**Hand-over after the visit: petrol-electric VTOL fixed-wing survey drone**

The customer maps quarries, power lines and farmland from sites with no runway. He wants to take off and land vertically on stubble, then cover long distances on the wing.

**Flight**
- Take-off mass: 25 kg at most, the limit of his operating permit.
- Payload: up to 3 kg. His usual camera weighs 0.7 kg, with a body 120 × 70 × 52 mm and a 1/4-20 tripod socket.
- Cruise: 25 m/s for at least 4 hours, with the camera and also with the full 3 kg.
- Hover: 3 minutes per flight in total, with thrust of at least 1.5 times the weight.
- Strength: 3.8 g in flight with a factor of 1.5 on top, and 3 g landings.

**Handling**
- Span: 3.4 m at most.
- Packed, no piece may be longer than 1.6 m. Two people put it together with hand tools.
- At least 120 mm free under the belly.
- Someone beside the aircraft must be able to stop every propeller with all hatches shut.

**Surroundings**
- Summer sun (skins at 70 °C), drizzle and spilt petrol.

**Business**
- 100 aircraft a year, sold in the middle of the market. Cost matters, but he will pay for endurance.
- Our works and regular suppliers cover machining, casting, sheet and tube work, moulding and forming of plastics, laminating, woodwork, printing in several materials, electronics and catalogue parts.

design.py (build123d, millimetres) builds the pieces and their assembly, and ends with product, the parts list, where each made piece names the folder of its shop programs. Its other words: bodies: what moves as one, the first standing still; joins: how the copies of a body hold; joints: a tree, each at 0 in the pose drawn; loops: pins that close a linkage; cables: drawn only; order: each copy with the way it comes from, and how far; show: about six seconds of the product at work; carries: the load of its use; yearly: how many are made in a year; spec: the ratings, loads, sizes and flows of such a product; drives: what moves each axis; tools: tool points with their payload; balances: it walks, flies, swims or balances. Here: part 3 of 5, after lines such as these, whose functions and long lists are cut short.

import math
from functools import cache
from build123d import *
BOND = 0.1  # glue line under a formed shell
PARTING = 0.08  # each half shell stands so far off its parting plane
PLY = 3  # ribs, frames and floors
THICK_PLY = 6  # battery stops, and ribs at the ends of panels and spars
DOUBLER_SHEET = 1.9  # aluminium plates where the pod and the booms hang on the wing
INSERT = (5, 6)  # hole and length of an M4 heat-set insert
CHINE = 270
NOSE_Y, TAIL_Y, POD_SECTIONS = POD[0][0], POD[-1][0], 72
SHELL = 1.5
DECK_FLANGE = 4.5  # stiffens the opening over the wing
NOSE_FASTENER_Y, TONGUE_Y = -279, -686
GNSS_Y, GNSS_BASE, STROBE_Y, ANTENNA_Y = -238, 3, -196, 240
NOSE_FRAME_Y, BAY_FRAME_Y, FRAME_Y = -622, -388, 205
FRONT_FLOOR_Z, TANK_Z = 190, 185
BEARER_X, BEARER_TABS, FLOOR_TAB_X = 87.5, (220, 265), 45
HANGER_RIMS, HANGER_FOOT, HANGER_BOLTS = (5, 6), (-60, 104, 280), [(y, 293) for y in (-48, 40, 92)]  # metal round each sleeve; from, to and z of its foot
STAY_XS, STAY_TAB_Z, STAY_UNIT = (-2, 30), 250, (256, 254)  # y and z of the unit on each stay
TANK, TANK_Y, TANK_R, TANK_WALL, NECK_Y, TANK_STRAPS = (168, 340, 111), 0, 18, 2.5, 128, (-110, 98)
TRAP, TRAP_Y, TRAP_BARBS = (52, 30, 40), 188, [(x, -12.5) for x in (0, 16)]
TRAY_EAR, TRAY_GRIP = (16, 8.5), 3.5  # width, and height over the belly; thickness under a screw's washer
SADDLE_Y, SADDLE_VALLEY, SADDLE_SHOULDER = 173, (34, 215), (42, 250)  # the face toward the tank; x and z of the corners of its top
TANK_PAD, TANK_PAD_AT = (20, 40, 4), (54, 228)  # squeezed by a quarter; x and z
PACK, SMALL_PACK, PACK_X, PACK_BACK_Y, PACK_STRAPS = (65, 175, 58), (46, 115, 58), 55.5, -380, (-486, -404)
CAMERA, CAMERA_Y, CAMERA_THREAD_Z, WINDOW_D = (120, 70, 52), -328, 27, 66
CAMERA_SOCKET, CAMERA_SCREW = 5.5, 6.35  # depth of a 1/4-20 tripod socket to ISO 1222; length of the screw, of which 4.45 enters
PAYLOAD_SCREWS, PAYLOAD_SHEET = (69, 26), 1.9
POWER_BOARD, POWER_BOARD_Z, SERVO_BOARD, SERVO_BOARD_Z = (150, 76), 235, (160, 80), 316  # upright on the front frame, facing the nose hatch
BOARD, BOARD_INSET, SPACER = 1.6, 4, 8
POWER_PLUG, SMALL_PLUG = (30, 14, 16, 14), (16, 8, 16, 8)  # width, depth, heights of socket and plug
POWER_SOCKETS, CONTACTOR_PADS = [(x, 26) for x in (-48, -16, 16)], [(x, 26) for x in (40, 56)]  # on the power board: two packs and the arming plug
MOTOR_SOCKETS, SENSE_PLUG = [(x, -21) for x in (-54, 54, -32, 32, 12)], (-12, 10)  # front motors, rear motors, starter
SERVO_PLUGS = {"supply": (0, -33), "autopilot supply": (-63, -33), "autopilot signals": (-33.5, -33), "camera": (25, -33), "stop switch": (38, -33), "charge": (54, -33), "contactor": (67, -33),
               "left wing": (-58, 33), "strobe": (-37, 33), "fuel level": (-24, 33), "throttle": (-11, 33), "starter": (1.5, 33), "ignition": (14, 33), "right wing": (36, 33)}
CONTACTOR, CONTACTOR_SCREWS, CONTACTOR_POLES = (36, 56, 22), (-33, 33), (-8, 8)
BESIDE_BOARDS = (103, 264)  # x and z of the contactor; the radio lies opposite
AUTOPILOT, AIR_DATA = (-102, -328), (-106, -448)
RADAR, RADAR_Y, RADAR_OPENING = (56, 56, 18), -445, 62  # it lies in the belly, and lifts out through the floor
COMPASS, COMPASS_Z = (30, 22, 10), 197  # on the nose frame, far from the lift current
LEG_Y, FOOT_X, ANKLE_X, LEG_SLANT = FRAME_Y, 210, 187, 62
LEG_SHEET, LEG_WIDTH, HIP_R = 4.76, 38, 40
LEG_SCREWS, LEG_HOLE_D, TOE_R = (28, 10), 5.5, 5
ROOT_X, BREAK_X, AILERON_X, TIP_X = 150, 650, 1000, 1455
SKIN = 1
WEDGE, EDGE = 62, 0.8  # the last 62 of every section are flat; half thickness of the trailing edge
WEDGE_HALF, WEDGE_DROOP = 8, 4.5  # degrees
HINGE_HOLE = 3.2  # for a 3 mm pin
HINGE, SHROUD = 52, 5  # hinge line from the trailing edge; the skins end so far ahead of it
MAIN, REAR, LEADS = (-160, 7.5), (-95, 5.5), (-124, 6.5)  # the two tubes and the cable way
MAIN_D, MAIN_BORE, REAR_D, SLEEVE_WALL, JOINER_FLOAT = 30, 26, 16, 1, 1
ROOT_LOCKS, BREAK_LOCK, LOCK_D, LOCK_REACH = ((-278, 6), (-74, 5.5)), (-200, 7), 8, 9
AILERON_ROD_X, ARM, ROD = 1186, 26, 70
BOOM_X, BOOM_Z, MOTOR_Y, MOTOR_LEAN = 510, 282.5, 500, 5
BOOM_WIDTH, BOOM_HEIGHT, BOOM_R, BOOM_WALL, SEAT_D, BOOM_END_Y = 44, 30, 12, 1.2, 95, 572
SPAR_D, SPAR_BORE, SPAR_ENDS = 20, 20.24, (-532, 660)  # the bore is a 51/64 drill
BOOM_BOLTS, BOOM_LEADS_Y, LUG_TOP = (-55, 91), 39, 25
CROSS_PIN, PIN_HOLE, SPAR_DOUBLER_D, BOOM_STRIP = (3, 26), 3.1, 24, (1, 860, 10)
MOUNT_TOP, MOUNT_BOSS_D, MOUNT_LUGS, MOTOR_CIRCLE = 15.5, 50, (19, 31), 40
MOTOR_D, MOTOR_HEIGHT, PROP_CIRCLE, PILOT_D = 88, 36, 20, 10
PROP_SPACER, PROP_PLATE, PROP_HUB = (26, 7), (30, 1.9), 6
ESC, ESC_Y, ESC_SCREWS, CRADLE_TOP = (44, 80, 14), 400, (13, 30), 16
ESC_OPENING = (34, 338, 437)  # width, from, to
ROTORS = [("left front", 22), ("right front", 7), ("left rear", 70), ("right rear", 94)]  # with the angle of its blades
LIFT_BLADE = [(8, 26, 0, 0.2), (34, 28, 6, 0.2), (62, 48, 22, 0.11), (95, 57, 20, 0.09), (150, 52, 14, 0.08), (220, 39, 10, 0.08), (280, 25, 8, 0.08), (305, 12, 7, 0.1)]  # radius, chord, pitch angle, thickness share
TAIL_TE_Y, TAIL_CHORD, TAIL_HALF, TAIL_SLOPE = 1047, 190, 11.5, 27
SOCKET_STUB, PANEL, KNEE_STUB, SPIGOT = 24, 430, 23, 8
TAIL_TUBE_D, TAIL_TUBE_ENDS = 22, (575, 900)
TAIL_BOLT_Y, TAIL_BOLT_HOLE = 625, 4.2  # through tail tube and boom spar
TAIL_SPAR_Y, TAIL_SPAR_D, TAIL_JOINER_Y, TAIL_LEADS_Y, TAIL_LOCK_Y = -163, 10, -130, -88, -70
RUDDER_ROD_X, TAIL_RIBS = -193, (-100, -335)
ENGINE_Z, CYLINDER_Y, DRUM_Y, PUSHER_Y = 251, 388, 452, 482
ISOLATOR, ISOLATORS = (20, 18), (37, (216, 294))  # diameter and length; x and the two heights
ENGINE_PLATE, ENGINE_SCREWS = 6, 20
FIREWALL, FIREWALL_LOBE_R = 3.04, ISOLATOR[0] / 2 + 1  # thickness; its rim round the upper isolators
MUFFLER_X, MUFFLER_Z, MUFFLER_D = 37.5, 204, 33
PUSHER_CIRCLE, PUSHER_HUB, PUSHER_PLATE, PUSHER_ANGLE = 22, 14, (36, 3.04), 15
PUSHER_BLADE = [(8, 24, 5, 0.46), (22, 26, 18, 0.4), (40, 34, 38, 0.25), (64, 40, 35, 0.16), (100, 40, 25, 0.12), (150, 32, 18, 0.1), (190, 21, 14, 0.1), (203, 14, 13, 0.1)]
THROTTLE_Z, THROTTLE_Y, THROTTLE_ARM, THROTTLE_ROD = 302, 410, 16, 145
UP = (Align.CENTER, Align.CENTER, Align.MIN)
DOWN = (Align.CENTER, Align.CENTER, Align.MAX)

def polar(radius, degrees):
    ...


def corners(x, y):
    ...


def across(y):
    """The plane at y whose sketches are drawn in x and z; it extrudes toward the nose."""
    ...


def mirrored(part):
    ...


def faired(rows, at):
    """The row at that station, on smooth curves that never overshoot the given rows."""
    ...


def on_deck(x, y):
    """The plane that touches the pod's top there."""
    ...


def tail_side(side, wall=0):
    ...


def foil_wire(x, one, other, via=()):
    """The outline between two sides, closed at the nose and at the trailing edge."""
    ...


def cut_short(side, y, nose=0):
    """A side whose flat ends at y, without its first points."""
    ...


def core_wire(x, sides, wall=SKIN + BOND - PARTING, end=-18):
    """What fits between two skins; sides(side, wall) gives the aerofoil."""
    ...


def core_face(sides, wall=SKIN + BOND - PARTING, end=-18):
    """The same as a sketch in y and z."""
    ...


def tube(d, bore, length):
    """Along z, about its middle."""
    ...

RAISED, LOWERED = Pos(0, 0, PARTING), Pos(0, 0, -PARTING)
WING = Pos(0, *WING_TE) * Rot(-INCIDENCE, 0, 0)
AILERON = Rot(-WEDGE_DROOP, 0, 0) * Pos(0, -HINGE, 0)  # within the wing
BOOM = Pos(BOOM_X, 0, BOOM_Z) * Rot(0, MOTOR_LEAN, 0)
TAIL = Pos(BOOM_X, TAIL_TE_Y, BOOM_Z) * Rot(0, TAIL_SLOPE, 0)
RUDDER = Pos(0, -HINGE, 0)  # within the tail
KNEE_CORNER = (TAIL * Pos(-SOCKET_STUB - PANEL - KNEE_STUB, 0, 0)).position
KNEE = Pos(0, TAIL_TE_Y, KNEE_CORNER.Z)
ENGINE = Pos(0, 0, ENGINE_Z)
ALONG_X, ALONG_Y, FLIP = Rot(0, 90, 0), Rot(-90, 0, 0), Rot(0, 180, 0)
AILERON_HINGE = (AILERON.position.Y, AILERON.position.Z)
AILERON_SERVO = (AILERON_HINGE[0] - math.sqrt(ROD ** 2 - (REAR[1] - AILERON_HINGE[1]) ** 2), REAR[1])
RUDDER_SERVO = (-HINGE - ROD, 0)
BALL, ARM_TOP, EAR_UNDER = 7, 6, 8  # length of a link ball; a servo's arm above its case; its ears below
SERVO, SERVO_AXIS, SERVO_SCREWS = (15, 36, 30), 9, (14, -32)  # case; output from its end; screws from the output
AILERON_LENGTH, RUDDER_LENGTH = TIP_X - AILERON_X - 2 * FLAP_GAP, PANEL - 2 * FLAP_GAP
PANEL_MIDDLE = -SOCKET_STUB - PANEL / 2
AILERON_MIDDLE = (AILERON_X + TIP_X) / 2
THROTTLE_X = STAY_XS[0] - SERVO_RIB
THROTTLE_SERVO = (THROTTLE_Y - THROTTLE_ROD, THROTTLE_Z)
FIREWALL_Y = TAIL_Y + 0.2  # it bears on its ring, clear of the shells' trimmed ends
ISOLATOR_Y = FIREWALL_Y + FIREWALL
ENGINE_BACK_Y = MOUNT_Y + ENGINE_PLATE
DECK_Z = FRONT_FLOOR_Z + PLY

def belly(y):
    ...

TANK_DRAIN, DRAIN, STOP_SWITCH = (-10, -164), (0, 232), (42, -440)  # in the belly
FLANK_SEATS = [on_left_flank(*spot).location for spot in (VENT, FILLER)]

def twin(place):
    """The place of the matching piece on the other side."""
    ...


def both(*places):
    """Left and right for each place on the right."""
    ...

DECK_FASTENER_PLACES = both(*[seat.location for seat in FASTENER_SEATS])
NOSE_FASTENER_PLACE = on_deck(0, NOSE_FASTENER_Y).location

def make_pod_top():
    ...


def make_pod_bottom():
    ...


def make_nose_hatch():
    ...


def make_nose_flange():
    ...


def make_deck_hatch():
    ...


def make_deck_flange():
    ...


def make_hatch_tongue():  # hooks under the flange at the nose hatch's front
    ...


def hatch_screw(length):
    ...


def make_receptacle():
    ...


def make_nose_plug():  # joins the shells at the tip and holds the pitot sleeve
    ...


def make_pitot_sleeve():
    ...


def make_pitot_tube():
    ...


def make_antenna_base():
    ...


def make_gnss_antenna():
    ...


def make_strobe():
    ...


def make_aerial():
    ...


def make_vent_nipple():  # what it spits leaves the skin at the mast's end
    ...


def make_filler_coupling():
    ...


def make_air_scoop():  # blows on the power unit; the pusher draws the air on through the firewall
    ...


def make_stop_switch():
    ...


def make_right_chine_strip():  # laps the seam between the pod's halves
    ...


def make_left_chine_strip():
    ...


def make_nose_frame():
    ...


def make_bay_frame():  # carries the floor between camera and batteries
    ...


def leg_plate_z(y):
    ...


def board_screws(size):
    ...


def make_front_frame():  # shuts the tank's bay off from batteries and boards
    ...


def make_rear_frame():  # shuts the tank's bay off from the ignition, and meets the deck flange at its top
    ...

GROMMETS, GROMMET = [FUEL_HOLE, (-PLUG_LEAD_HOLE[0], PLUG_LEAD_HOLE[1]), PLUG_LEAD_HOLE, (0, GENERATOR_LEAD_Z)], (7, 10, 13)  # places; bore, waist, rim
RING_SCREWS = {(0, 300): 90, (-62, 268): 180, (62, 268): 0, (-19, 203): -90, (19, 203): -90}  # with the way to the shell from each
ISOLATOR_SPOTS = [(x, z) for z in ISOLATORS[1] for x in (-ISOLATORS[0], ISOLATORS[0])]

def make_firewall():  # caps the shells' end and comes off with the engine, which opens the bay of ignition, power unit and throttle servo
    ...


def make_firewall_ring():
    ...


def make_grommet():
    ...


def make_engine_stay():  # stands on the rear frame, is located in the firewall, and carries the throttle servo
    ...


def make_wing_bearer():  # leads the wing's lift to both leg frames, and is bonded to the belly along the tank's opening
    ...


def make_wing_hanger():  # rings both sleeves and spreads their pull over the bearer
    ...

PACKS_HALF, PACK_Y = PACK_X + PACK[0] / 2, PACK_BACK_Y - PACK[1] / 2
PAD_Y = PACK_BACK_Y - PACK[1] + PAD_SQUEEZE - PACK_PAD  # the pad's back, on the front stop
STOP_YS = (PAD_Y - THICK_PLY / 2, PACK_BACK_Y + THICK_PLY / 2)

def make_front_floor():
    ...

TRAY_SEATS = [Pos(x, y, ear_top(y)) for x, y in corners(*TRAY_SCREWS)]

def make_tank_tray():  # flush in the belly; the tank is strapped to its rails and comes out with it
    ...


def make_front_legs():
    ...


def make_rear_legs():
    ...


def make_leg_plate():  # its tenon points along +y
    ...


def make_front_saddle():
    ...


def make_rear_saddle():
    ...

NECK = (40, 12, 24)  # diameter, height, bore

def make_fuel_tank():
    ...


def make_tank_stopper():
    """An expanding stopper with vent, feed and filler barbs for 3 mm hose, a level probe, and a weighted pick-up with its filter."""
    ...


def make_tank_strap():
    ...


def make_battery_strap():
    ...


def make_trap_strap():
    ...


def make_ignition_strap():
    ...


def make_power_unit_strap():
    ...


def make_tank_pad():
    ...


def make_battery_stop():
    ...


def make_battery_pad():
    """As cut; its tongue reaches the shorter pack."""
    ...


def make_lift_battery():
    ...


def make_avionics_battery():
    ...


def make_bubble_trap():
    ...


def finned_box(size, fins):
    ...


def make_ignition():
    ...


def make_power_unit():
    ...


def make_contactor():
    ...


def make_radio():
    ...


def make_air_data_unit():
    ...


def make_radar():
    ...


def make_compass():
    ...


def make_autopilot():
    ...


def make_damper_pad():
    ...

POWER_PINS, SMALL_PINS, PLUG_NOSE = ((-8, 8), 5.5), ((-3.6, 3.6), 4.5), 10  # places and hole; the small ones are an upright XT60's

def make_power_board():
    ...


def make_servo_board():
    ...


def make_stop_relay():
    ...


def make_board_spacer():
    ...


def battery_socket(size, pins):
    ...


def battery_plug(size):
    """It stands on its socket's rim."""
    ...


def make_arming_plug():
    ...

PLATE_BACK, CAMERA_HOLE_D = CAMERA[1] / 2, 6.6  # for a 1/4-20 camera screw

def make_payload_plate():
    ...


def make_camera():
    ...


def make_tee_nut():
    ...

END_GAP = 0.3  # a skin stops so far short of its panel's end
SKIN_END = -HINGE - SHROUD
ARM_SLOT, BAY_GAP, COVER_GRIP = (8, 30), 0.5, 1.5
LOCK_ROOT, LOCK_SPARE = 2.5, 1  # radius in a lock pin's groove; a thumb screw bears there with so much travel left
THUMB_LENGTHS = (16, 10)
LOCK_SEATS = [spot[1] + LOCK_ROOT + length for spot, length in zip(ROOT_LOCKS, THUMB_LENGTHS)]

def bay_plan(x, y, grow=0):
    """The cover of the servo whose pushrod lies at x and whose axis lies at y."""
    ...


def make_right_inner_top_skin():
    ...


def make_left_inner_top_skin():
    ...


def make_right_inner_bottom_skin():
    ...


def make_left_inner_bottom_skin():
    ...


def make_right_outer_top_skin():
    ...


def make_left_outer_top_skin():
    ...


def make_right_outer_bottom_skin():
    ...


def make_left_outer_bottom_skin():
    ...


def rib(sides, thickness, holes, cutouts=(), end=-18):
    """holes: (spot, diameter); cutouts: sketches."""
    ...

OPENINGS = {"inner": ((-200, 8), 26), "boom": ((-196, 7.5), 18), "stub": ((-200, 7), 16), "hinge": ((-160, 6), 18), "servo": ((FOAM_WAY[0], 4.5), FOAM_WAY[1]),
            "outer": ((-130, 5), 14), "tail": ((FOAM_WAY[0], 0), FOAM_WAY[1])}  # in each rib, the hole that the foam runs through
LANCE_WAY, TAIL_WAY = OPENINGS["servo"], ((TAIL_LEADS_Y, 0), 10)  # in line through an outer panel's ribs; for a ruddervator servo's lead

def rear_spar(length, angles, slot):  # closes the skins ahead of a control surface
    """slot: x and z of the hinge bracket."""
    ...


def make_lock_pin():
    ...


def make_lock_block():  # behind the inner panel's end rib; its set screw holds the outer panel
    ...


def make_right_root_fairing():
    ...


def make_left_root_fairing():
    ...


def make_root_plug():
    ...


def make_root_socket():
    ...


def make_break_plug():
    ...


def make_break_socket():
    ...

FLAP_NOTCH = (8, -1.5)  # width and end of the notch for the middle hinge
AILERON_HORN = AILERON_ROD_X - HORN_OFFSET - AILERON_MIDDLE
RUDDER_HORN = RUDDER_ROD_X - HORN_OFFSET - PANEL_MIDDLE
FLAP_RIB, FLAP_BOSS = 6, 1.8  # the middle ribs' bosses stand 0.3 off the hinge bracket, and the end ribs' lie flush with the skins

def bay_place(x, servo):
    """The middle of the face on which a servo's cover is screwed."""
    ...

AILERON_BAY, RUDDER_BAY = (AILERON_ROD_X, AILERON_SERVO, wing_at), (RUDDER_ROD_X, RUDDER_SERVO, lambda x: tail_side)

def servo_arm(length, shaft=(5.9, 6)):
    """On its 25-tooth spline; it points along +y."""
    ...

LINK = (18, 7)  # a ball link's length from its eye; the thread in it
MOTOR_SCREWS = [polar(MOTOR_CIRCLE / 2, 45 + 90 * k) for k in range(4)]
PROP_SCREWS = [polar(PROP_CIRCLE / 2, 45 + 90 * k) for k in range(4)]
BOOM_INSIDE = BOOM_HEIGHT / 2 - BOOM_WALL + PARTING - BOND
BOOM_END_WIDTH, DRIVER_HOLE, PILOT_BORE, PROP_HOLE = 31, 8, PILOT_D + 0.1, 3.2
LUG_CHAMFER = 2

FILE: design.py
LUG_PROFILE = [(5.5, LUG_TOP), (6, LUG_TOP - 0.5), (6, 12.5), (13 - LUG_CHAMFER, 12.5), (13, 12.5 - LUG_CHAMFER), (13, -12.5)]  # radii and heights


def make_boom_lug():
    r, foot = LUG_PROFILE[-1]
    with BuildPart() as lug:
        with BuildSketch(Plane.XZ):
            Polygon((0, foot), (r - LUG_CHAMFER, foot), (r, foot + LUG_CHAMFER), *LUG_PROFILE[-2::-1], (0, LUG_TOP), align=None)
        revolve()
        with Locations(ALONG_Y):
            Hole(SPAR_BORE / 2)
        with Locations(Rot(0, MOTOR_LEAN, 0) * ALONG_X):  # its cross pin sets the motors' lean
            Hole(PIN_HOLE / 2)
        Cylinder(2.5, LUG_TOP, align=UP, mode=Mode.SUBTRACT)
    return lug.part


def make_controller_cradle():
    with BuildPart() as cradle:
        with Locations((0, 0, CRADLE_TOP)):
            Box(ESC_OPENING[0] - 1, 2 * ESC_SCREWS[1] + 10, 3, align=DOWN)
        with BuildSketch(across(-ESC_SCREWS[1] + 5), across(ESC_SCREWS[1] + 5)):
            Polygon((-9, -BOOM_INSIDE), (9, -BOOM_INSIDE), (14, -7), (16.5, 4), (16.5, CRADLE_TOP), (-16.5, CRADLE_TOP), (-16.5, 4), (-14, -7), align=None)
        extrude(amount=10)
        with Locations(ALONG_Y):
            Hole(SPAR_D / 2 + 0.15)
        with Locations(Pos(0, ESC_SCREWS[1], 0) * ALONG_X):
            Hole(PIN_HOLE / 2 + 0.05)
        with Locations(*[(x, y, CRADLE_TOP) for x, y in corners(*ESC_SCREWS)]):
            Cylinder(1.15, 9, align=DOWN, mode=Mode.SUBTRACT)
    return cradle.part


def make_motor_controller():
    with BuildPart() as unit:
        add(finned_box(ESC, 5))
        with Locations(*[(x, y, ESC[2]) for x, y in corners(*ESC_SCREWS)]):
            CounterBoreHole(1.6, 3.2, ESC[2] - 3)
    return unit.part


def make_motor_stator():
    with BuildPart() as stator:
        with BuildSketch(Plane.XZ):
            Polygon((5.05, 0), (39, 0), (41, 1), (41, 3.5), (26, 5), (26, 9), (38.5, 9), (38.5, 27), (12, 27), (12, 29.8), (5.05, 29.8), align=None)
        revolve()
        with Locations((0, 0, 9)), PolarLocations(35.5, 24):
            Box(7, 2, 18, align=UP, mode=Mode.SUBTRACT)
        with Locations(*MOTOR_SCREWS):
            Cylinder(2, 8, align=UP, mode=Mode.SUBTRACT)
    return stator.part

def make_motor_bell():
    r, top = MOTOR_D / 2, MOTOR_HEIGHT
    with BuildPart() as bell:
        with BuildSketch(Plane.XZ):
            Polygon((0, 1), (5, 1), (5, 30), (13, 30), (13, top - 4), (r - 4.5, top - 5), (r - 4.5, 5.5), (r - 1, 5.5), (r, 6.5), (r, top - 3), (r - 2, top - 1.5),
                    (15, top), (PILOT_D / 2, top), (PILOT_D / 2, top + 12), (0, top + 12), align=None)
        revolve()
        with BuildSketch(Plane.XY.offset(top)):
            with PolarLocations(29, 6):
                Trapezoid(28, 16, 66, rotation=90)
        extrude(amount=-6, mode=Mode.SUBTRACT)
        with Locations((0, 0, top - 5.5)), PolarLocations(r, 12, 15):
            Box(2, 16, 1.5, mode=Mode.SUBTRACT)
        with Locations(*[(x, y, top) for x, y in PROP_SCREWS]):
            Cylinder(1.5, 6, align=DOWN, mode=Mode.SUBTRACT)
    return bell.part


def drilled_disc(size, bore, holes, d):
    with BuildPart() as disc:
        Cylinder(size[0] / 2, size[1], align=UP)
        Hole(bore / 2)
        with Locations(*holes):
            Hole(d / 2)
    return disc.part


def make_propeller_spacer():
    return drilled_disc(PROP_SPACER, PILOT_BORE, PROP_SCREWS, PROP_HOLE)


def make_propeller_plate():
    return drilled_disc(PROP_PLATE, PILOT_BORE + 0.2, PROP_SCREWS, PROP_HOLE + 0.2)


def blade(rows, hand, height):
    """Along +x; its leading edge is toward +y for hand 1."""
    sections = []
    for k in range(15):
        radius = rows[0][0] + (rows[-1][0] - rows[0][0]) * k / 14
        width, angle, share = faired(rows, radius)
        plane = Plane((radius, 0, height), x_dir=(0, *polar(1, angle if hand > 0 else 180 - angle)), z_dir=(hand, 0, 0))
        nose, tail, thick = 0.4 * width, -0.6 * width, share * width
        over, under = [[plane.from_local_coords(p) for p in ((nose, 0), (nose - 0.06 * width, 0.55 * t), (0.08 * width, t), (-0.3 * width, 0.68 * t), (tail, 0))] for t in (0.6 * thick, -0.4 * thick)]
        sections.append(Wire([Edge.make_spline(side, parameters=[0, 1, 3.5, 7, 10]) for side in (over, under)]))
    return Solid.make_loft(sections)


def propeller(rows, hand, hub, d, holes, hole_d):
    with BuildPart() as prop:
        Cylinder(d / 2, hub, align=UP)
        with PolarLocations(0, 2):
            add(blade(rows, hand, hub / 2 - 0.4))
        Hole(PILOT_BORE / 2)
        with Locations(*holes):
            Hole(hole_d / 2)
    return prop.part


@cache
def make_ccw_propeller():
    return propeller(LIFT_BLADE, 1, PROP_HUB, 34, PROP_SCREWS, PROP_HOLE)


@cache
def make_cw_propeller():
    return propeller(LIFT_BLADE, -1, PROP_HUB, 34, PROP_SCREWS, PROP_HOLE)


# ---------------------------------------------------------------- tail

CLAMP, CLAMP_SCREW_X = (29, 14), 17.5  # diameter and length


def make_tail_tube():
    with BuildPart() as part:
        with BuildSketch(across(TAIL_TUBE_ENDS[1])):
            Circle(TAIL_TUBE_D / 2)
            Circle(SPAR_D / 2 + 0.06, mode=Mode.SUBTRACT)
        extrude(amount=TAIL_TUBE_ENDS[1] - TAIL_TUBE_ENDS[0])
        with Locations((0, TAIL_TUBE_ENDS[0], 0)):
            Box(30, 60, 1.5, mode=Mode.SUBTRACT)
        with Locations((0, TAIL_BOLT_Y, 0)):
            Hole(TAIL_BOLT_HOLE / 2)
    return part.part


def make_tube_clamp():
    """Its ears point to +x; it is the same turned end for end."""
    with BuildPart() as clamp:
        with BuildSketch(Plane.XZ):
            Circle(CLAMP[0] / 2)
            Rectangle(CLAMP_SCREW_X + 5, 12, align=(Align.MIN, Align.CENTER))
            Circle(TAIL_TUBE_D / 2, mode=Mode.SUBTRACT)
            Rectangle(30, 1.5, align=(Align.MIN, Align.CENTER), mode=Mode.SUBTRACT)
        extrude(amount=CLAMP[1] / 2, both=True)
        with Locations((CLAMP_SCREW_X, 0, 0)):
            Cylinder(2.15, 10, align=UP, mode=Mode.SUBTRACT)
            Cylinder(2, 10, align=DOWN, mode=Mode.SUBTRACT)
    return clamp.part


TAIL_FLANGE = 1.5  # the socket's shoulder on the spar's end


def tail_connector(male):  # the plug hangs on a slack lead, and is plugged in by hand before the tail is pushed home
    radius = 5 + 0.03 * male
    with BuildPart() as half:
        Cylinder(SPAR_D / 2 - 2.08, 12, align=DOWN)
        if not male:
            Cylinder(SPAR_D / 2 - 0.5, TAIL_FLANGE, align=DOWN)
        with BuildSketch():
            Circle(radius)
            with Locations((radius - 1.5, 0)):  # a flat keys it
                Rectangle(5, 12, align=(Align.MIN, Align.CENTER), mode=Mode.SUBTRACT)
        extrude(amount=7 if male else -7.5, mode=Mode.ADD if male else Mode.SUBTRACT)
        if male:
            chamfer(half.edges().group_by(Axis.Z)[-1], 0.8)
    return half.part


def make_tail_plug():
    return tail_connector(True)


def make_tail_socket_connector():
    return tail_connector(False)


def tail_opening():
    return bay_plan(RUDDER_ROD_X - PANEL_MIDDLE, RUDDER_SERVO[0], BAY_GAP)


def tail_skin(side):
    with BuildPart() as skin:
        wire = foil_wire(0, cut_short(tail_side(side), SKIN_END), cut_short(tail_side(side, SKIN), SKIN_END))
        extrude(Face(wire), PANEL / 2 - END_GAP, both=True)
        if side < 0:
            extrude(tail_opening(), -40, mode=Mode.SUBTRACT)
    return skin.part


def make_tail_top_skin():
    return tail_skin(1)


def make_right_tail_bottom_skin():
    return tail_skin(-1)


def make_left_tail_bottom_skin():
    return mirrored(tail_skin(-1))


def make_tail_rib():
    return rib(tail_side, PLY, [((TAIL_SPAR_Y, 0), TAIL_SPAR_D + 0.2), TAIL_WAY, OPENINGS["tail"]], end=-WEDGE - PLY)


def make_ruddervator_spar():
    return rear_spar(PANEL - 2 * SPIGOT, (WEDGE_HALF, WEDGE_HALF), (0, 0))


def tail_face():
    return Face(foil_wire(0, *[[(y, z + side * PARTING * (y > -TAIL_CHORD)) for y, z in tail_side(side)] for side in (1, -1)]))


SOCKET = [(-215, 12.2), (-180, 14), (-130, 15), (-60, 13.5), (-12, 9.5)]  # y, radius


@cache
def make_right_tail_socket():
    with BuildPart() as socket:
        with BuildSketch():
            with BuildLine():
                flank = Spline(*[(r, y) for y, r in SOCKET])
                TangentArc(flank @ 1, (0, 2), tangent=flank % 1)
                Polyline((0, 2), (0, SOCKET[0][0]), flank @ 0)
            make_face()
        revolve(axis=Axis.Y)
        extrude(tail_face().moved(Pos(-3, 0, 0)), SOCKET_STUB - 3, dir=(-1, 0, 0))
        with BuildSketch(Plane.YZ.offset(-SOCKET_STUB)):
            add(core_face(tail_side, SKIN + BOND, -WEDGE))
        extrude(amount=-SPIGOT)
        with BuildSketch(across(SOCKET[0][0])):
            Circle(TAIL_TUBE_D / 2 + 0.12)
        extrude(amount=TAIL_TE_Y + SOCKET[0][0] - TAIL_TUBE_ENDS[1], mode=Mode.SUBTRACT)
        with BuildSketch(across(SOCKET[0][0])):
            Circle(9.5)
        extrude(amount=SOCKET[0][0] + WEDGE, mode=Mode.SUBTRACT)
        with BuildSketch(Plane.YZ.offset(-SOCKET_STUB - SPIGOT)):
            with Locations((TAIL_LEADS_Y - 18, 0)):
                SlotOverall(70, 14)
        extrude(amount=SOCKET_STUB + SPIGOT, mode=Mode.SUBTRACT)
        with Locations(Pos(-15, TAIL_SPAR_Y, 0) * ALONG_X):
            Cylinder(TAIL_SPAR_D / 2 + 0.12, 30, align=DOWN, mode=Mode.SUBTRACT)
        with Locations(RUDDER * ALONG_X):
            Hole(HINGE_HOLE / 2)
    return socket.part


def make_left_tail_socket():
    return mirrored(make_right_tail_socket())


KNEE_END = KNEE.inverse() * TAIL * Pos(-SOCKET_STUB - PANEL, 0, 0)
TAIL_JOINER = 116


def knee_run(face, start, short):
    """A section led from x = start round the bend, to that far short of the panel."""
    mitre = Plane((KNEE_CORNER.X, 0, 0), z_dir=Vector(1, 0, 0).rotate(Axis.Y, TAIL_SLOPE / 2))
    with BuildPart() as level:
        extrude(face.moved(Pos(start, 0, 0)), KNEE_CORNER.X + KNEE_STUB, dir=(1, 0, 0))
        split(bisect_by=mitre, keep=Keep.BOTTOM)
    with BuildPart() as run:
        extrude(face.moved(KNEE_END * Pos(-short, 0, 0)), 2 * KNEE_STUB, dir=-Plane(KNEE_END).x_dir)
        split(bisect_by=mitre)
        add(level.part)
    return run.part


@cache
def tail_knee():
    hollow = Face(core_wire(0, tail_side, 1.2, 2 - WEDGE))
    with BuildPart() as knee:
        add(knee_run(tail_face(), 0, 0))
        extrude(hollow.moved(Pos(20, 0, 0)), TAIL_JOINER / 2 - 24, dir=(1, 0, 0), mode=Mode.SUBTRACT)
        add(knee_run(hollow, TAIL_JOINER / 2, 3), mode=Mode.SUBTRACT)
        with BuildSketch(Plane.YZ):
            with Locations((-160, 0), (-100, 0)):
                SlotOverall(34, 15)
            Polygon((-46, -5), (-18, -1.2), (-18, 1.2), (-46, 5), align=None)
        extrude(amount=KNEE_CORNER.X - 10, mode=Mode.SUBTRACT)
        with Locations(Pos(0, TAIL_JOINER_Y, 0) * ALONG_X):
            Cylinder(6.15, TAIL_JOINER / 2 + 1, align=UP, mode=Mode.SUBTRACT)
        with Locations(Pos(0, TAIL_LOCK_Y, 0) * ALONG_X):
            Cylinder(LOCK_D / 2 + 0.15, 21, align=UP, mode=Mode.SUBTRACT)
        with BuildSketch(Plane(KNEE_END * Plane.YZ.location)):
            add(core_face(tail_side, SKIN + BOND, -WEDGE))
        extrude(amount=SPIGOT)
        with BuildSketch(Plane(KNEE_END * Plane.YZ.location).offset(SPIGOT)):
            with Locations((TAIL_SPAR_Y, 0)):
                Circle(TAIL_SPAR_D / 2 + 0.12)
            with Locations((TAIL_LEADS_Y - 18, 0)):
                SlotOverall(70, 14)
        extrude(amount=-SPIGOT - 4, mode=Mode.SUBTRACT)
        with Locations(KNEE_END * RUDDER * ALONG_X):
            Cylinder(HINGE_HOLE / 2, 12, align=DOWN, mode=Mode.SUBTRACT)
    return knee.part


TAIL_LOCK_SEAT = -LOCK_ROOT - THUMB_LENGTHS[1] + LOCK_SPARE


def make_right_tail_knee():
    return tail_knee()


def make_left_tail_knee():
    with BuildPart() as knee:
        add(mirrored(tail_knee()))
        with Locations((-LOCK_REACH, TAIL_LOCK_Y, TAIL_LOCK_SEAT)):
            Cylinder(5.5, 4, align=UP)
            Cylinder(INSERT[0] / 2, INSERT[1], align=UP, mode=Mode.SUBTRACT)
            Cylinder(2.25, -TAIL_LOCK_SEAT, align=UP, mode=Mode.SUBTRACT)
    return knee.part


# ---------------------------------------------------------------- engine, about its crankshaft

ENGINE_SPOTS = corners(ENGINE_SCREWS, ENGINE_SCREWS)
MOUNT_EARS = [(x, z - ENGINE_Z) for x, z in ISOLATOR_SPOTS]
EAR_D, EAR_CUP, ENGINE_HOLES = 23, (11, 2), (5.3, 32)
STAGGER, CASE, BARREL_END, HEAD_END = 4, 28, 62, 84
PUSHER_SCREWS = [polar(PUSHER_CIRCLE / 2, 60 * k) for k in range(6)]
MUFFLER_SCREWS = (-13, 13)


@cache
def engine_mount_outline():
    with BuildSketch() as outline:
        Rectangle(2 * CASE + 2, 2 * CASE)
        for x, z in MOUNT_EARS:
            foot = (math.copysign(22, x), 14) if z > 0 else (math.copysign(ENGINE_SCREWS, x), -ENGINE_SCREWS)
            with Locations((x, z)):
                Circle(EAR_D / 2)
            with Locations(((x + foot[0]) / 2, (z + foot[1]) / 2)):
                Rectangle(math.dist((x, z), foot), 15, rotation=math.degrees(math.atan2(z - foot[1], x - foot[0])))
        fillet(outline.vertices(), 3.5)
    return outline.sketch


def make_engine_mount():
    """Drawn flat: x opposite to the aircraft's, y up, its rear face at the top."""
    with BuildPart() as mount:
        extrude(engine_mount_outline(), ENGINE_PLATE)
        with Locations(*[(x, y, ENGINE_PLATE) for x, y in MOUNT_EARS]):
            CounterBoreHole(ENGINE_HOLES[0] / 2, EAR_CUP[0] / 2, EAR_CUP[1])
        with Locations(*ENGINE_SPOTS):
            Hole(ENGINE_HOLES[0] / 2)
        Hole(ENGINE_HOLES[1] / 2)
    return mount.part


def make_isolator():
    with BuildPart() as bobbin:
        Cylinder(ISOLATOR[0] / 2, ISOLATOR[1], align=UP)
        with Locations((0, 0, ISOLATOR[1] / 2)):
            Torus(ISOLATOR[0] / 2 + 6, 7.5, mode=Mode.SUBTRACT)
        with Locations((0, 0, 0), (0, 0, ISOLATOR[1] - 7.5)):
            Cylinder(2.5, 7.5, align=UP, mode=Mode.SUBTRACT)
    return bobbin.part


def cylinder_place(side):
    """At the crankshaft, z along the cylinder."""
    return Pos(0, CYLINDER_Y + side * STAGGER, 0) * Rot(0, side * 90, 0)


def make_crankcase():
    with BuildPart() as case:
        with BuildSketch(across(ENGINE_BACK_Y)):
            RectangleRounded(2 * CASE, 2 * CASE, 6)
        extrude(amount=-8)
        with BuildSketch(across(ENGINE_BACK_Y)):
            RectangleRounded(2 * CASE - 2, 2 * CASE - 2, 14)
        extrude(amount=ENGINE_BACK_Y - CYLINDER_Y - 36)
        with Locations(Pos(0, CYLINDER_Y + 36, 0) * ALONG_Y):
            Cone(24, 17, DRUM_Y - CYLINDER_Y - 37, align=UP)
        for side in (-1, 1):
            with Locations(cylinder_place(side)):
                Cylinder(19, BARREL_END, align=UP)
            with BuildSketch(*[Plane(cylinder_place(side)).offset(z) for z in range(CASE + 2, BARREL_END, 6)]):
                RectangleRounded(46, 50, 9)
            extrude(amount=2)
            with Locations((side * MUFFLER_X, CYLINDER_Y + side * STAGGER, -14)):
                Box(16, 36, 11, align=DOWN)
                with Locations(*[(0, y, -11) for y in MUFFLER_SCREWS]):
                    Cylinder(2, 9, align=UP, mode=Mode.SUBTRACT)
        with Locations((0, THROTTLE_Y - 4, CASE - 4)):
            Box(26, 36, 10, align=UP)
        with Locations(Pos(0, DRUM_Y, 0) * ALONG_Y):
            Cylinder(7.55, 60, align=DOWN, mode=Mode.SUBTRACT)
        with Locations(*[Pos(x, ENGINE_BACK_Y, z) * ALONG_Y for x, z in ENGINE_SPOTS]):
            Cylinder(2.5, 8, align=UP, mode=Mode.SUBTRACT)
    return case.part


def make_cylinder_head():
    with BuildPart() as head:
        with BuildSketch():
            RectangleRounded(44, 48, 10)
        extrude(amount=HEAD_END - BARREL_END)
        with Locations((0, 0, HEAD_END - BARREL_END)), GridLocations(6, 0, 6, 1):
            Box(3, 60, 15, align=DOWN, mode=Mode.SUBTRACT)
        Cylinder(9, HEAD_END - BARREL_END, align=UP)
    return head.part


def make_plug_cap():
    """Its lead leaves toward -x."""
    with BuildPart() as cap:
        Cylinder(6, 19, align=UP)
        fillet(cap.edges().sort_by(Axis.Z)[-1], 3)
        with Locations(Pos(0, 0, 12) * ALONG_X):
            Cylinder(4, 14, align=DOWN)
    return cap.part


def make_crankshaft():
    """With the starter-generator's drum and the propeller's pilot; along z from the drum's front."""
    length = PUSHER_Y - DRUM_Y
    with BuildPart() as shaft:
        with BuildSketch(Plane.XZ):
            Polygon((0, -59), (7.5, -59), (7.5, 0), (34, 0), (35.5, 1.5), (35.5, 17), (32, 21), (19, 23), (18, length), (PILOT_D / 2, length),
                    (PILOT_D / 2, length + PUSHER_HUB - 1), (0, length + PUSHER_HUB - 1), align=None)
        revolve()
        with Locations((0, 0, 14)), PolarLocations(26, 10):
            Cylinder(4, 10, align=UP, mode=Mode.SUBTRACT)
        with Locations(*[(x, y, length) for x, y in PUSHER_SCREWS], (0, 0, length + PUSHER_HUB - 1)):
            Cylinder(2, 10, align=DOWN, mode=Mode.SUBTRACT)
    return shaft.part


@cache
def make_pusher():
    return propeller(PUSHER_BLADE, -1, PUSHER_HUB, 36, PUSHER_SCREWS, 4.2)


def make_pusher_plate():
    return drilled_disc(PUSHER_PLATE, 4.4, PUSHER_SCREWS, 4.4)


def make_muffler():
    """About the middle of its flange; the same on both cylinders."""
    drop = ENGINE_Z - 25 - MUFFLER_Z
    with BuildPart() as muffler:
        with Locations(Pos(0, 21, -drop) * ALONG_Y):
            Cylinder(MUFFLER_D / 2, 94)
        fillet(muffler.edges().filter_by(GeomType.CIRCLE), 10)
        Box(16, 36, drop, align=DOWN)
        with Locations((0, 48, -drop)):
            Cylinder(8, 40, align=DOWN)
            Cylinder(7, 40, align=DOWN, mode=Mode.SUBTRACT)
        with Locations(*[Pos(0, y, -drop - MUFFLER_D / 2) * FLIP for y in MUFFLER_SCREWS]):
            CounterBoreHole(2.15, 3.8, drop + MUFFLER_D / 2 - 24)
    return muffler.part


CARB_Z, CARB_WIDTH = CASE + 6, -2 * (THROTTLE_X + BALL / 2 + ARM_TOP)
FILTER = (41, 349, 389, 332)  # diameter, from, to, height


def make_carburettor():
    with BuildPart() as carb:
        with Locations((0, THROTTLE_Y - 4, CARB_Z)):
            Box(CARB_WIDTH, 34, 30, align=UP)
        fillet(carb.edges().filter_by(Axis.Z), 4)
        with Locations((0, THROTTLE_Y - 4, CARB_Z + 30)):
            Cylinder(7, FILTER[3] - ENGINE_Z - CARB_Z - 30, align=UP)
        with Locations(Pos(0, FILTER[2], FILTER[3] - ENGINE_Z) * ALONG_Y):
            Cylinder(12, 31, align=UP)
        with Locations(Pos(0, THROTTLE_Y + 13, CARB_Z + 15) * ALONG_Y):
            Cylinder(10, 3, align=UP)
        with Locations(Pos(5, THROTTLE_Y - 21, CARB_Z + 10) * ALONG_Y):
            Cylinder(2, 8, align=DOWN)
        with Locations(Pos(0, THROTTLE_Y, THROTTLE_Z - ENGINE_Z) * ALONG_X):
            Cylinder(2.55, 40, mode=Mode.SUBTRACT)
    return carb.part


def make_air_filter():
    with BuildPart() as drum:
        Cylinder(FILTER[0] / 2, FILTER[2] - FILTER[1], align=UP)
        fillet(drum.edges(), 4)
    return drum.part


def make_throttle_lever():
    """With its butterfly shaft."""
    return servo_arm(THROTTLE_ARM, (5, CARB_WIDTH))


# ---------------------------------------------------------------- standard fasteners

def socket_screw(d, head, high, length, key, domed=False):
    with BuildPart() as screw:
        Cylinder(head / 2, high, align=UP)
        fillet(screw.edges().sort_by(Axis.Z)[-1], 0.8 * high if domed else 0.1 * d)
        Cylinder(d / 2, length, align=DOWN)
        with BuildSketch(Plane.XY.offset(high)):
            RegularPolygon(key / 2, 6, major_radius=False)
        extrude(amount=-0.55 * high, mode=Mode.SUBTRACT)
    return screw.part


@cache
def cap_screw(d, length):
    head, key = {2: (3.8, 1.5), 3: (5.5, 2.5), 4: (7, 3), 5: (8.5, 4)}[d]
    return socket_screw(d, head, d, length, key)


@cache
def button_screw(d, length):
    head, high, key = {3: (5.7, 1.65, 2), 4: (7.6, 2.2, 2.5), 5: (9.5, 2.75, 3), 6.35: (11.1, 3.35, 4)}[d]
    return socket_screw(d, head, high, length, key, True)


@cache
def tapping_screw(d, length):
    head, high = {2.2: (4.2, 1.8), 2.9: (5.5, 2.4)}[d]
    with BuildPart() as screw:
        Cylinder(head / 2, high, align=UP)
        fillet(screw.edges().sort_by(Axis.Z)[-1], high / 2)
        Cylinder(d / 2, length, align=DOWN)
        with Locations((0, 0, high)), PolarLocations(0, 2, angular_range=180):
            Box(d, 0.5, high / 2, align=DOWN, mode=Mode.SUBTRACT)
    return screw.part


@cache
def thumb_screw(length):
    with BuildPart() as screw:
        Cylinder(3, 4, align=UP)
        with BuildSketch(Plane.XY.offset(4)):
            Circle(4.5)
            with PolarLocations(4.8, 10):
                Circle(0.8, mode=Mode.SUBTRACT)
        extrude(amount=7)
        Cylinder(2, length, align=DOWN)
    return screw.part


def set_screw(length):
    with BuildPart() as screw:
        Cylinder(2, length, align=DOWN)
        with BuildSketch():
            RegularPolygon(1, 6, major_radius=False)
        extrude(amount=-2.5, mode=Mode.SUBTRACT)
    return screw.part


@cache
def nut(d, flats, high):
    with BuildPart() as part:
        with BuildSketch():
            RegularPolygon(flats / 2, 6, major_radius=False)
            Circle(d / 2, mode=Mode.SUBTRACT)
        extrude(amount=high)
    return part.part


def ring(d, bore, high, align=UP):
    with BuildPart() as part:
        Cylinder(d / 2, high, align=align)
        if bore:
            Hole(bore / 2)
    return part.part


# ---------------------------------------------------------------- where the copies stand

INWARD = Rot(0, -90, 0)
FORWARD = Rot(90, 0, 0)


def pointing(origin, y_dir):
    """At origin, with z along +x and y along y_dir."""
    return Plane(origin, x_dir=Vector(y_dir).cross(Vector(1, 0, 0)), z_dir=(1, 0, 0)).location


def linkage(frame, x, servo, pivot, arm, droop=0):
    """Places of a servo and its parallel linkage; servo and pivot are (y, z), x is the pushrod's."""
    down = Vector(0, 0, -1).rotate(Axis.X, -droop)
    near, far = [Vector(x, *centre) + down * arm for centre in (servo, pivot)]
    back = Vector(-BALL / 2 - ARM_TOP, 0, 0)
    case = Pos(Vector(x, *servo) + back) * ALONG_X
    places = {
        "case": case,
        "arm": pointing(Vector(x, *servo) + back, down),
        "lever": pointing(Vector(x, *pivot) + back, down),
        "near": pointing(near, far - near),
        "far": pointing(far, near - far),
        "rod": pointing(near, far - near) * Pos(0, LINK[0] - LINK[1], 0) * FORWARD,
        "near nut": pointing(near, far - near) * Pos(0, LINK[0], 0) * ALONG_Y,
        "far nut": pointing(far, near - far) * Pos(0, LINK[0], 0) * ALONG_Y,
        **{f"screw {k}": case * Pos(0, y, 2 - EAR_UNDER) for k, y in enumerate(SERVO_SCREWS)},
        **{f"nut {k}": case * Pos(0, y, -EAR_UNDER - PLY) * FLIP for k, y in enumerate(SERVO_SCREWS)},
    }
    return {name: frame * place for name, place in places.items()}


def rod_length(centres):
    return centres - 2 * (LINK[0] - LINK[1])


SURFACE_LINKS = [linkage(WING, AILERON_ROD_X, AILERON_SERVO, AILERON_HINGE, ARM, WEDGE_DROOP), linkage(TAIL, RUDDER_ROD_X, RUDDER_SERVO, (-HINGE, 0), ARM)]
THROTTLE_LINK = {name: twin(place) for name, place in linkage(Pos(), -THROTTLE_X, THROTTLE_SERVO, (THROTTLE_Y, THROTTLE_Z), THROTTLE_ARM).items()}


def surface_links(name):
    return both(*[link[name] for link in SURFACE_LINKS])


def all_links(*names):
    """For each name: both ailerons, both ruddervators, the throttle."""
    return [place for name in names for place in surface_links(name) + [THROTTLE_LINK[name]]]


AILERON_AT, RUDDER_AT = WING * AILERON * Pos(AILERON_MIDDLE, 0, 0), TAIL * RUDDER * Pos(PANEL_MIDDLE, 0, 0)
HORNS = [AILERON_AT * Pos(AILERON_HORN, 0, 0), RUDDER_AT * Pos(RUDDER_HORN, 0, 0)]
FLAP_RIBS = [at * Pos(end * x, 0, 0) for at, length in ((AILERON_AT, AILERON_LENGTH), (RUDDER_AT, RUDDER_LENGTH))
             for x in ((length - FLAP_RIB) / 2 - FLAP_BOSS, (FLAP_NOTCH[0] + FLAP_RIB) / 2 + BOND) for end in (-1, 1)]
PANEL_AT = TAIL * Pos(PANEL_MIDDLE, 0, 0)
BAYS = both(WING * bay_place(*AILERON_BAY[:2]), TAIL * bay_place(*RUDDER_BAY[:2]))


def in_panel(frame, start, end, spot):
    """The place of a tube along x between two stations."""
    return frame * Pos((start + end) / 2, *spot) * ALONG_X


def sleeve(d, length):
    return tube(d + 2 * SLEEVE_WALL, d + 0.15, length)


JOINER_X = BREAK_X - JOINER_FLOAT  # both joiners float a little, so that they never butt before a panel closes
OUTER_SPAR = (BOOM_X + JOINER_FLOAT, TIP_X + 12)  # it meets the rear joiner inside the boom rib, and the rear sleeve carries the moment across
AILERON_PIN, RUDDER_PIN = (AILERON_X - 5, TIP_X + 20), (-SOCKET_STUB - PANEL - 11, 12)
TAIL_SPAR = (-SOCKET_STUB - PANEL - 3, -16)
BREAK_LOCK_AT = WING * Pos(BREAK_X - THICK_PLY - LOCK_REACH, *BREAK_LOCK)
ROOT_THUMBS = [WING * Pos(ROOT_X - LOCK_REACH, spot[0], seat) for spot, seat in zip(ROOT_LOCKS, LOCK_SEATS)]
TAIL_THUMB = KNEE * Pos(-LOCK_REACH, TAIL_LOCK_Y, TAIL_LOCK_SEAT) * FLIP
LOCK_PINS = [*both(*[WING * Pos(ROOT_X, *spot) * INWARD for spot in ROOT_LOCKS], WING * Pos(BREAK_X - THICK_PLY, *BREAK_LOCK) * INWARD), KNEE * Pos(0, TAIL_LOCK_Y, 0) * INWARD]
INSERTS = [*both(*[place * Pos(0, 0, -LOCK_SPARE) for place in ROOT_THUMBS]), TAIL_THUMB,
           *[Pos(x, FIREWALL_Y, z) * ALONG_Y for x, z in RING_SCREWS], *[seat * FLIP for seat in TRAY_SEATS]]
LUGS = [Pos(BOOM_X, y, BOOM_Z) for y in BOOM_BOLTS]
SEATS = both(*[BOOM * Pos(0, end * MOTOR_Y, 0) for end in (-1, 1)])
CRADLES = both(*[BOOM * Pos(0, end * ESC_Y, 0) for end in (-1, 1)])
PIN_OUTWARD = [Rot(0, 0, turn) for turn in (180, 180, 0, 0)]
BOOM_PLUG_AT = Pos(BOOM_X, BOOM_LEADS_Y, BOOM_Z + LUG_TOP)
BOOM_STRIP_X = BOOM_WIDTH / 2 - BOOM_WALL - 0.4 - BOOM_STRIP[0] / 2
TAIL_BOLTS = both(BOOM * Pos(0, TAIL_BOLT_Y, 0))
MOTORS = [seat * Pos(0, 0, MOUNT_TOP) for seat in SEATS]
BELLS = [motor * Rot(0, 0, angle) for motor, (_, angle) in zip(MOTORS, ROTORS)]
PROP_Z = MOTOR_HEIGHT + PROP_SPACER[1]
CLAMPS = [Pos(side * BOOM_X, TAIL_TUBE_ENDS[0] + 1 + CLAMP[1] / 2, BOOM_Z) * Rot(0, 0, 90 - 90 * side) for side in (-1, 1)]
TAIL_PLUG_AT = Pos(BOOM_X, SPAR_ENDS[1] + TAIL_FLANGE, BOOM_Z)
PITOT = Pos(0, NOSE_Y - PARTING, CHINE) * FORWARD
VENT_AT, FILLER_AT = [LOWERED * seat * Pos(0, 0, SHELL + 0.4) * Rot(0, 0, turn) for seat, turn in zip(FLANK_SEATS, (180, 0))]
SWITCH_AT = Pos(*STOP_SWITCH, belly(STOP_SWITCH[1]) + SHELL + BOND)
HANGER_X = BEARER_X + PLY / 2 + BOND / 2 + DOUBLER_SHEET / 2
HANGER_HEADS = both(*[Pos(BEARER_X - PLY / 2, y, z) * INWARD for y, z in HANGER_BOLTS])
TANK_AT = Pos(0, TANK_Y, TANK_Z)
STOPPER_AT = Pos(0, NECK_Y, TANK_Z + TANK[2] + NECK[1])
PAYLOAD_AT = Pos(0, CAMERA_Y, DECK_Z)


def on_bulkhead(x, z):
    return Pos(x, -FRAME_Y - PLY / 2, z) * FORWARD


BOARDS = [(on_bulkhead(0, POWER_BOARD_Z), POWER_BOARD), (on_bulkhead(0, SERVO_BOARD_Z), SERVO_BOARD)]
BOARD_FEET = [at * Pos(x, y, 0) for at, size in BOARDS for x, y in board_screws(size)]
POWER_BOARD_AT, SERVO_BOARD_AT = [at * Pos(0, 0, SPACER) for at, _ in BOARDS]
SOCKETS_AT = [POWER_BOARD_AT * Pos(x, y, BOARD) for x, y in POWER_SOCKETS]
MOTOR_SOCKETS_AT = [POWER_BOARD_AT * Pos(x, y, BOARD) * Rot(0, 0, -90) for x, y in MOTOR_SOCKETS]
SMALL_SOCKET_AT = SERVO_BOARD_AT * Pos(*SERVO_PLUGS["supply"], BOARD)
CONTACTOR_AT, RADIO_AT = [on_bulkhead(side * BESIDE_BOARDS[0], BESIDE_BOARDS[1]) for side in (1, -1)]
AUTOPILOT_AT = Pos(*AUTOPILOT, DECK_Z)
SMALL_PACK_Y = PACK_BACK_Y - SMALL_PACK[1] / 2
IGNITION_AT, POWER_UNIT_AT = Pos(STAY_XS[0] - PLY / 2, *STAY_UNIT) * INWARD, Pos(STAY_XS[1] + PLY / 2, *STAY_UNIT) * ALONG_X
TRAP_AT = Pos(0, TRAP_Y, SADDLE_VALLEY[1])
TANK_PADS = [Pos(side * TANK_PAD_AT[0], end * SADDLE_Y, TANK_PAD_AT[1]) * Rot(end * 90, 0, 0) for end in (-1, 1) for side in (-1, 1)]
RADAR_ENDS = [belly(RADAR_Y + end * RADAR[1] / 2) + SHELL + BOND / 2 for end in (-1, 1)]
RADAR_AT = Pos(0, RADAR_Y, sum(RADAR_ENDS) / 2) * Rot(math.degrees(math.atan2(RADAR_ENDS[1] - RADAR_ENDS[0], RADAR[1])), 0, 0)
COMPASS_AT = Pos(0, NOSE_FRAME_Y - PLY / 2, COMPASS_Z) * FORWARD
PUSHER_AXIS = ENGINE * Pos(0, DRUM_Y, 0) * Rot(0, PUSHER_ANGLE, 0) * ALONG_Y
PUSHER_BACK = PUSHER_AXIS * Pos(0, 0, PUSHER_Y - DRUM_Y + PUSHER_HUB)
HEADS = [ENGINE * cylinder_place(side) * Pos(0, 0, BARREL_END) * Rot(0, 0, 90 - 90 * side) for side in (-1, 1)]
MUFFLERS = [ENGINE * Pos(side * MUFFLER_X, CYLINDER_Y + side * STAGGER, -25) for side in (-1, 1)]

RECEPTACLES = [place * Pos(0, 0, -SHELL - BOND - flange - 0.15) for place, flange in zip([*DECK_FASTENER_PLACES, NOSE_FASTENER_PLACE], [DECK_FLANGE] * 4 + [SHELL])]

if __name__ == "__main__":
    assembly = Compound(children=[
        LOWERED * make_pod_bottom(),  # Pod bottom-1
        RAISED * make_pod_top(),  # Pod top-1
        RAISED * make_nose_hatch(),  # Nose hatch-1
        RAISED * make_nose_flange(),  # Nose flange-1
        RAISED * make_deck_hatch(),  # Deck hatch-1
        RAISED * make_deck_flange(),  # Deck flange-1
        make_left_chine_strip(),  # Left chine strip-1
        make_right_chine_strip(),  # Right chine strip-1
        on_deck(0, TONGUE_Y).location * make_hatch_tongue(),  # Hatch tongue-1
        *[place * RAISED * Rot(0, 0, turn) * hatch_screw(12) for place, turn in zip(DECK_FASTENER_PLACES, (0, 0, -50, 50))],  # Hatch fastener
        NOSE_FASTENER_PLACE * RAISED * hatch_screw(8),  # Nose fastener-1
        *[place * make_receptacle() for place in RECEPTACLES],  # Receptacle
        make_nose_plug(),  # Nose plug-1
        PITOT * make_pitot_sleeve(),  # Pitot sleeve-1
        PITOT * make_pitot_tube(),  # Pitot tube-1
        on_deck(0, GNSS_Y).location * make_antenna_base(),  # Antenna base-1
        on_deck(0, GNSS_Y).location * Pos(0, 0, GNSS_BASE) * make_gnss_antenna(),  # GNSS antenna-1
        on_deck(0, STROBE_Y).location * make_strobe(),  # Strobe-1
        on_deck(0, ANTENNA_Y).location * make_aerial(),  # Aerial-1
        VENT_AT * make_vent_nipple(),  # Vent nipple-1
        FILLER_AT * make_filler_coupling(),  # Filler coupling-1
        make_air_scoop(),  # Air scoop-1
        SWITCH_AT * make_stop_switch(),  # Stop switch-1
        Pos(0, NOSE_FRAME_Y, 0) * make_nose_frame(),  # Nose frame-1
        Pos(0, BAY_FRAME_Y, 0) * make_bay_frame(),  # Bay frame-1
        Pos(0, -FRAME_Y, 0) * make_front_frame(),  # Front frame-1
        Pos(0, FRAME_Y, 0) * make_rear_frame(),  # Rear frame-1
        Pos(0, ISOLATOR_Y, 0) * make_firewall(),  # Firewall-1
        make_firewall_ring(),  # Firewall ring-1
        *[Pos(x, ISOLATOR_Y, z) * ALONG_Y * ring(9, 4.3, 0.8) for x, z in RING_SCREWS],  # Ring washer
        *[Pos(x, ISOLATOR_Y + 0.8, z) * ALONG_Y * button_screw(4, 10) for x, z in RING_SCREWS],  # Ring screw
        *[Pos(x, FIREWALL_Y + FIREWALL / 2, z) * ALONG_Y * make_grommet() for x, z in GROMMETS],  # Grommet
        *[Pos(x, 0, 0) * make_engine_stay() for x in STAY_XS],  # Engine stay
        *[Pos(x, 0, 0) * make_wing_bearer() for x in (-BEARER_X, BEARER_X)],  # Wing bearer
        *[Pos(x, 0, 0) * make_wing_hanger() for x in (-HANGER_X, HANGER_X)],  # Wing hanger
        *[place * ring(9, 4.3, 0.8) for place in HANGER_HEADS],  # Hanger washer
        *[place * Pos(0, 0, 0.8) * button_screw(4, 12) for place in HANGER_HEADS],  # Hanger screw
        *[place * Pos(0, 0, -PLY - BOND / 2 - DOUBLER_SHEET) * FLIP * nut(4, 7, 5) for place in HANGER_HEADS],  # Hanger nut
        Pos(0, 0, FRONT_FLOOR_Z) * make_front_floor(),  # Front floor-1
        make_front_saddle(),  # Front saddle-1
        make_rear_saddle(),  # Rear saddle-1
        Pos(0, -LEG_Y, 0) * make_front_legs(),  # Front legs-1
        Pos(0, LEG_Y, 0) * make_rear_legs(),  # Rear legs-1
        *[Pos(0, y, leg_plate_z(y)) * Rot(0, 0, 180 * (y > 0)) * make_leg_plate() for y in (-LEG_Y, LEG_Y)],  # Leg plate
        *[Pos(x, y + step, belly(y) - LEG_SHEET) * FLIP * button_screw(5, 16) for y in (-LEG_Y, LEG_Y) for x, step in corners(*LEG_SCREWS)],  # Leg screw

        make_tank_tray(),  # Tank tray-1
        *[seat * Pos(0, 0, -TRAY_GRIP) * FLIP * ring(9, 4.3, 0.8) for seat in TRAY_SEATS],  # Tray washer
        *[seat * Pos(0, 0, -TRAY_GRIP - 0.8) * FLIP * button_screw(4, 10) for seat in TRAY_SEATS],  # Tray screw
        *[place * make_tank_pad() for place in TANK_PADS],  # Tank pad
        TANK_AT * make_fuel_tank(),  # Fuel tank-1
        STOPPER_AT * make_tank_stopper(),  # Tank stopper-1
        *[Pos(0, y, TANK_Z) * make_tank_strap() for y in TANK_STRAPS],  # Tank strap
        TRAP_AT * make_bubble_trap(),  # Bubble trap-1
        TRAP_AT * make_trap_strap(),  # Trap strap-1
        IGNITION_AT * make_ignition(),  # Ignition-1
        IGNITION_AT * Rot(0, 0, 90) * make_ignition_strap(),  # Ignition strap-1
        POWER_UNIT_AT * make_power_unit(),  # Power unit-1
        POWER_UNIT_AT * Rot(0, 0, 90) * make_power_unit_strap(),  # Power unit strap-1
        *[Pos(x, PACK_Y, DECK_Z) * make_lift_battery() for x in (-PACK_X, PACK_X)],  # Lift battery
        Pos(0, SMALL_PACK_Y, DECK_Z) * make_avionics_battery(),  # Avionics battery-1
        *[Pos(0, y, DECK_Z) * make_battery_strap() for y in PACK_STRAPS],  # Battery strap
        *[Pos(0, y, DECK_Z) * make_battery_stop() for y in STOP_YS],  # Battery stop
        Pos(0, PAD_Y, DECK_Z) * make_battery_pad(),  # Battery pad-1
        POWER_BOARD_AT * make_power_board(),  # Power board-1
        SERVO_BOARD_AT * make_servo_board(),  # Servo board-1
        *[place * battery_socket(POWER_PLUG, POWER_PINS) for place in SOCKETS_AT],  # Power socket
        *[place * Pos(0, 0, POWER_PLUG[2]) * battery_plug(POWER_PLUG) for place in SOCKETS_AT[:2]],  # Battery plug
        SOCKETS_AT[2] * Pos(0, 0, POWER_PLUG[2]) * make_arming_plug(),  # Arming plug-1
        *[place * battery_socket(SMALL_PLUG, SMALL_PINS) for place in MOTOR_SOCKETS_AT],  # Motor socket
        *[place * Pos(0, 0, SMALL_PLUG[2]) * battery_plug(SMALL_PLUG) for place in MOTOR_SOCKETS_AT],  # Motor plug
        SMALL_SOCKET_AT * battery_socket(SMALL_PLUG, SMALL_PINS),  # Avionics socket-1
        SMALL_SOCKET_AT * Pos(0, 0, SMALL_PLUG[2]) * battery_plug(SMALL_PLUG),  # Avionics plug-1
        SERVO_BOARD_AT * Pos(0, 0, BOARD) * make_stop_relay(),  # Stop relay-1
        CONTACTOR_AT * make_contactor(),  # Contactor-1
        *[CONTACTOR_AT * Pos(0, y, 3) * button_screw(4, 8) for y in CONTACTOR_SCREWS],  # Contactor screw
        *[CONTACTOR_AT * Pos(0, y, -PLY) * make_tee_nut() for y in CONTACTOR_SCREWS],  # Contactor nut
        *[foot * make_board_spacer() for foot in BOARD_FEET],  # Board spacer
        *[foot * Pos(0, 0, -PLY) * FLIP * nut(3, 5.5, 2.4) for foot in BOARD_FEET],  # Spacer nut
        *[foot * Pos(0, 0, SPACER + BOARD) * button_screw(3, 6) for foot in BOARD_FEET],  # Board screw
        *[AUTOPILOT_AT * Pos(x, y, 0) * make_damper_pad() for x, y in corners(13, 34)],  # Damper pad
        AUTOPILOT_AT * Pos(0, 0, 4) * make_autopilot(),  # Autopilot-1
        RADIO_AT * make_radio(),  # Radio-1
        Pos(*AIR_DATA, DECK_Z) * make_air_data_unit(),  # Air data unit-1
        RADAR_AT * make_radar(),  # Radar-1
        COMPASS_AT * make_compass(),  # Compass-1
        PAYLOAD_AT * make_payload_plate(),  # Payload plate-1
        PAYLOAD_AT * Pos(0, 0, PAYLOAD_SHEET) * make_camera(),  # Camera-1
        PAYLOAD_AT * Pos(0, PLATE_BACK + PAYLOAD_SHEET, PAYLOAD_SHEET + CAMERA_THREAD_Z) * ALONG_Y * button_screw(6.35, CAMERA_SCREW),  # Camera screw-1
        *[PAYLOAD_AT * Pos(x, y, -PLY) * make_tee_nut() for x, y in corners(*PAYLOAD_SCREWS)],  # Tee nut
        *[PAYLOAD_AT * Pos(x, y, PAYLOAD_SHEET) * button_screw(4, 6) for x, y in corners(*PAYLOAD_SCREWS)],  # Payload screw

        WING * make_left_root_fairing(),  # Left root fairing-1
        WING * make_right_root_fairing(),  # Right root fairing-1
        in_panel(WING, -ROOT_X, ROOT_X, MAIN) * sleeve(MAIN_D, 2 * ROOT_X - 1),  # Main pod sleeve-1
        in_panel(WING, -ROOT_X, ROOT_X, REAR) * sleeve(REAR_D, 2 * ROOT_X - 1),  # Rear pod sleeve-1
        in_panel(WING, -JOINER_X, JOINER_X, MAIN) * tube(MAIN_D, MAIN_BORE + 0.15, 2 * JOINER_X),  # Main joiner-1
        in_panel(WING, -BOOM_X, BOOM_X, REAR) * tube(REAR_D, REAR_D - 2, 2 * BOOM_X),  # Rear joiner-1
        *[place * make_root_socket() for place in both(WING * Pos(ROOT_X, *LEADS) * ALONG_X)],  # Root socket
        *[place * make_root_plug() for place in both(WING * Pos(ROOT_X, *LEADS) * INWARD)],  # Root plug
        *[place * make_break_socket() for place in both(WING * Pos(BREAK_X, *LEADS) * ALONG_X)],  # Break socket
        *[place * make_break_plug() for place in both(WING * Pos(BREAK_X, *LEADS) * INWARD)],  # Break plug
        *[place * make_lock_pin() for place in LOCK_PINS],  # Lock pin
        *[place * ring(INSERT[0], 4, INSERT[1], DOWN) for place in INSERTS],  # Insert
        *[place * thumb_screw(THUMB_LENGTHS[0]) for place in both(ROOT_THUMBS[0])],  # Long thumb screw
        *[place * thumb_screw(THUMB_LENGTHS[1]) for place in [*both(ROOT_THUMBS[1]), TAIL_THUMB * Pos(0, 0, LOCK_SPARE)]],  # Thumb screw
        *[place * make_lock_block() for place in both(BREAK_LOCK_AT)],  # Lock block
        *[place * set_screw(10) for place in both(BREAK_LOCK_AT * Pos(0, 0, -LOCK_ROOT - 10) * FLIP)],  # Lock screw
        WING * RAISED * make_left_inner_top_skin(),  # Left inner top skin-1
        WING * RAISED * make_right_inner_top_skin(),  # Right inner top skin-1
        WING * LOWERED * make_left_inner_bottom_skin(),  # Left inner bottom skin-1
        WING * LOWERED * make_right_inner_bottom_skin(),  # Right inner bottom skin-1
        WING * RAISED * make_left_outer_top_skin(),  # Left outer top skin-1
        WING * RAISED * make_right_outer_top_skin(),  # Right outer top skin-1
        WING * LOWERED * make_left_outer_bottom_skin(),  # Left outer bottom skin-1
        WING * LOWERED * make_right_outer_bottom_skin(),  # Right outer bottom skin-1
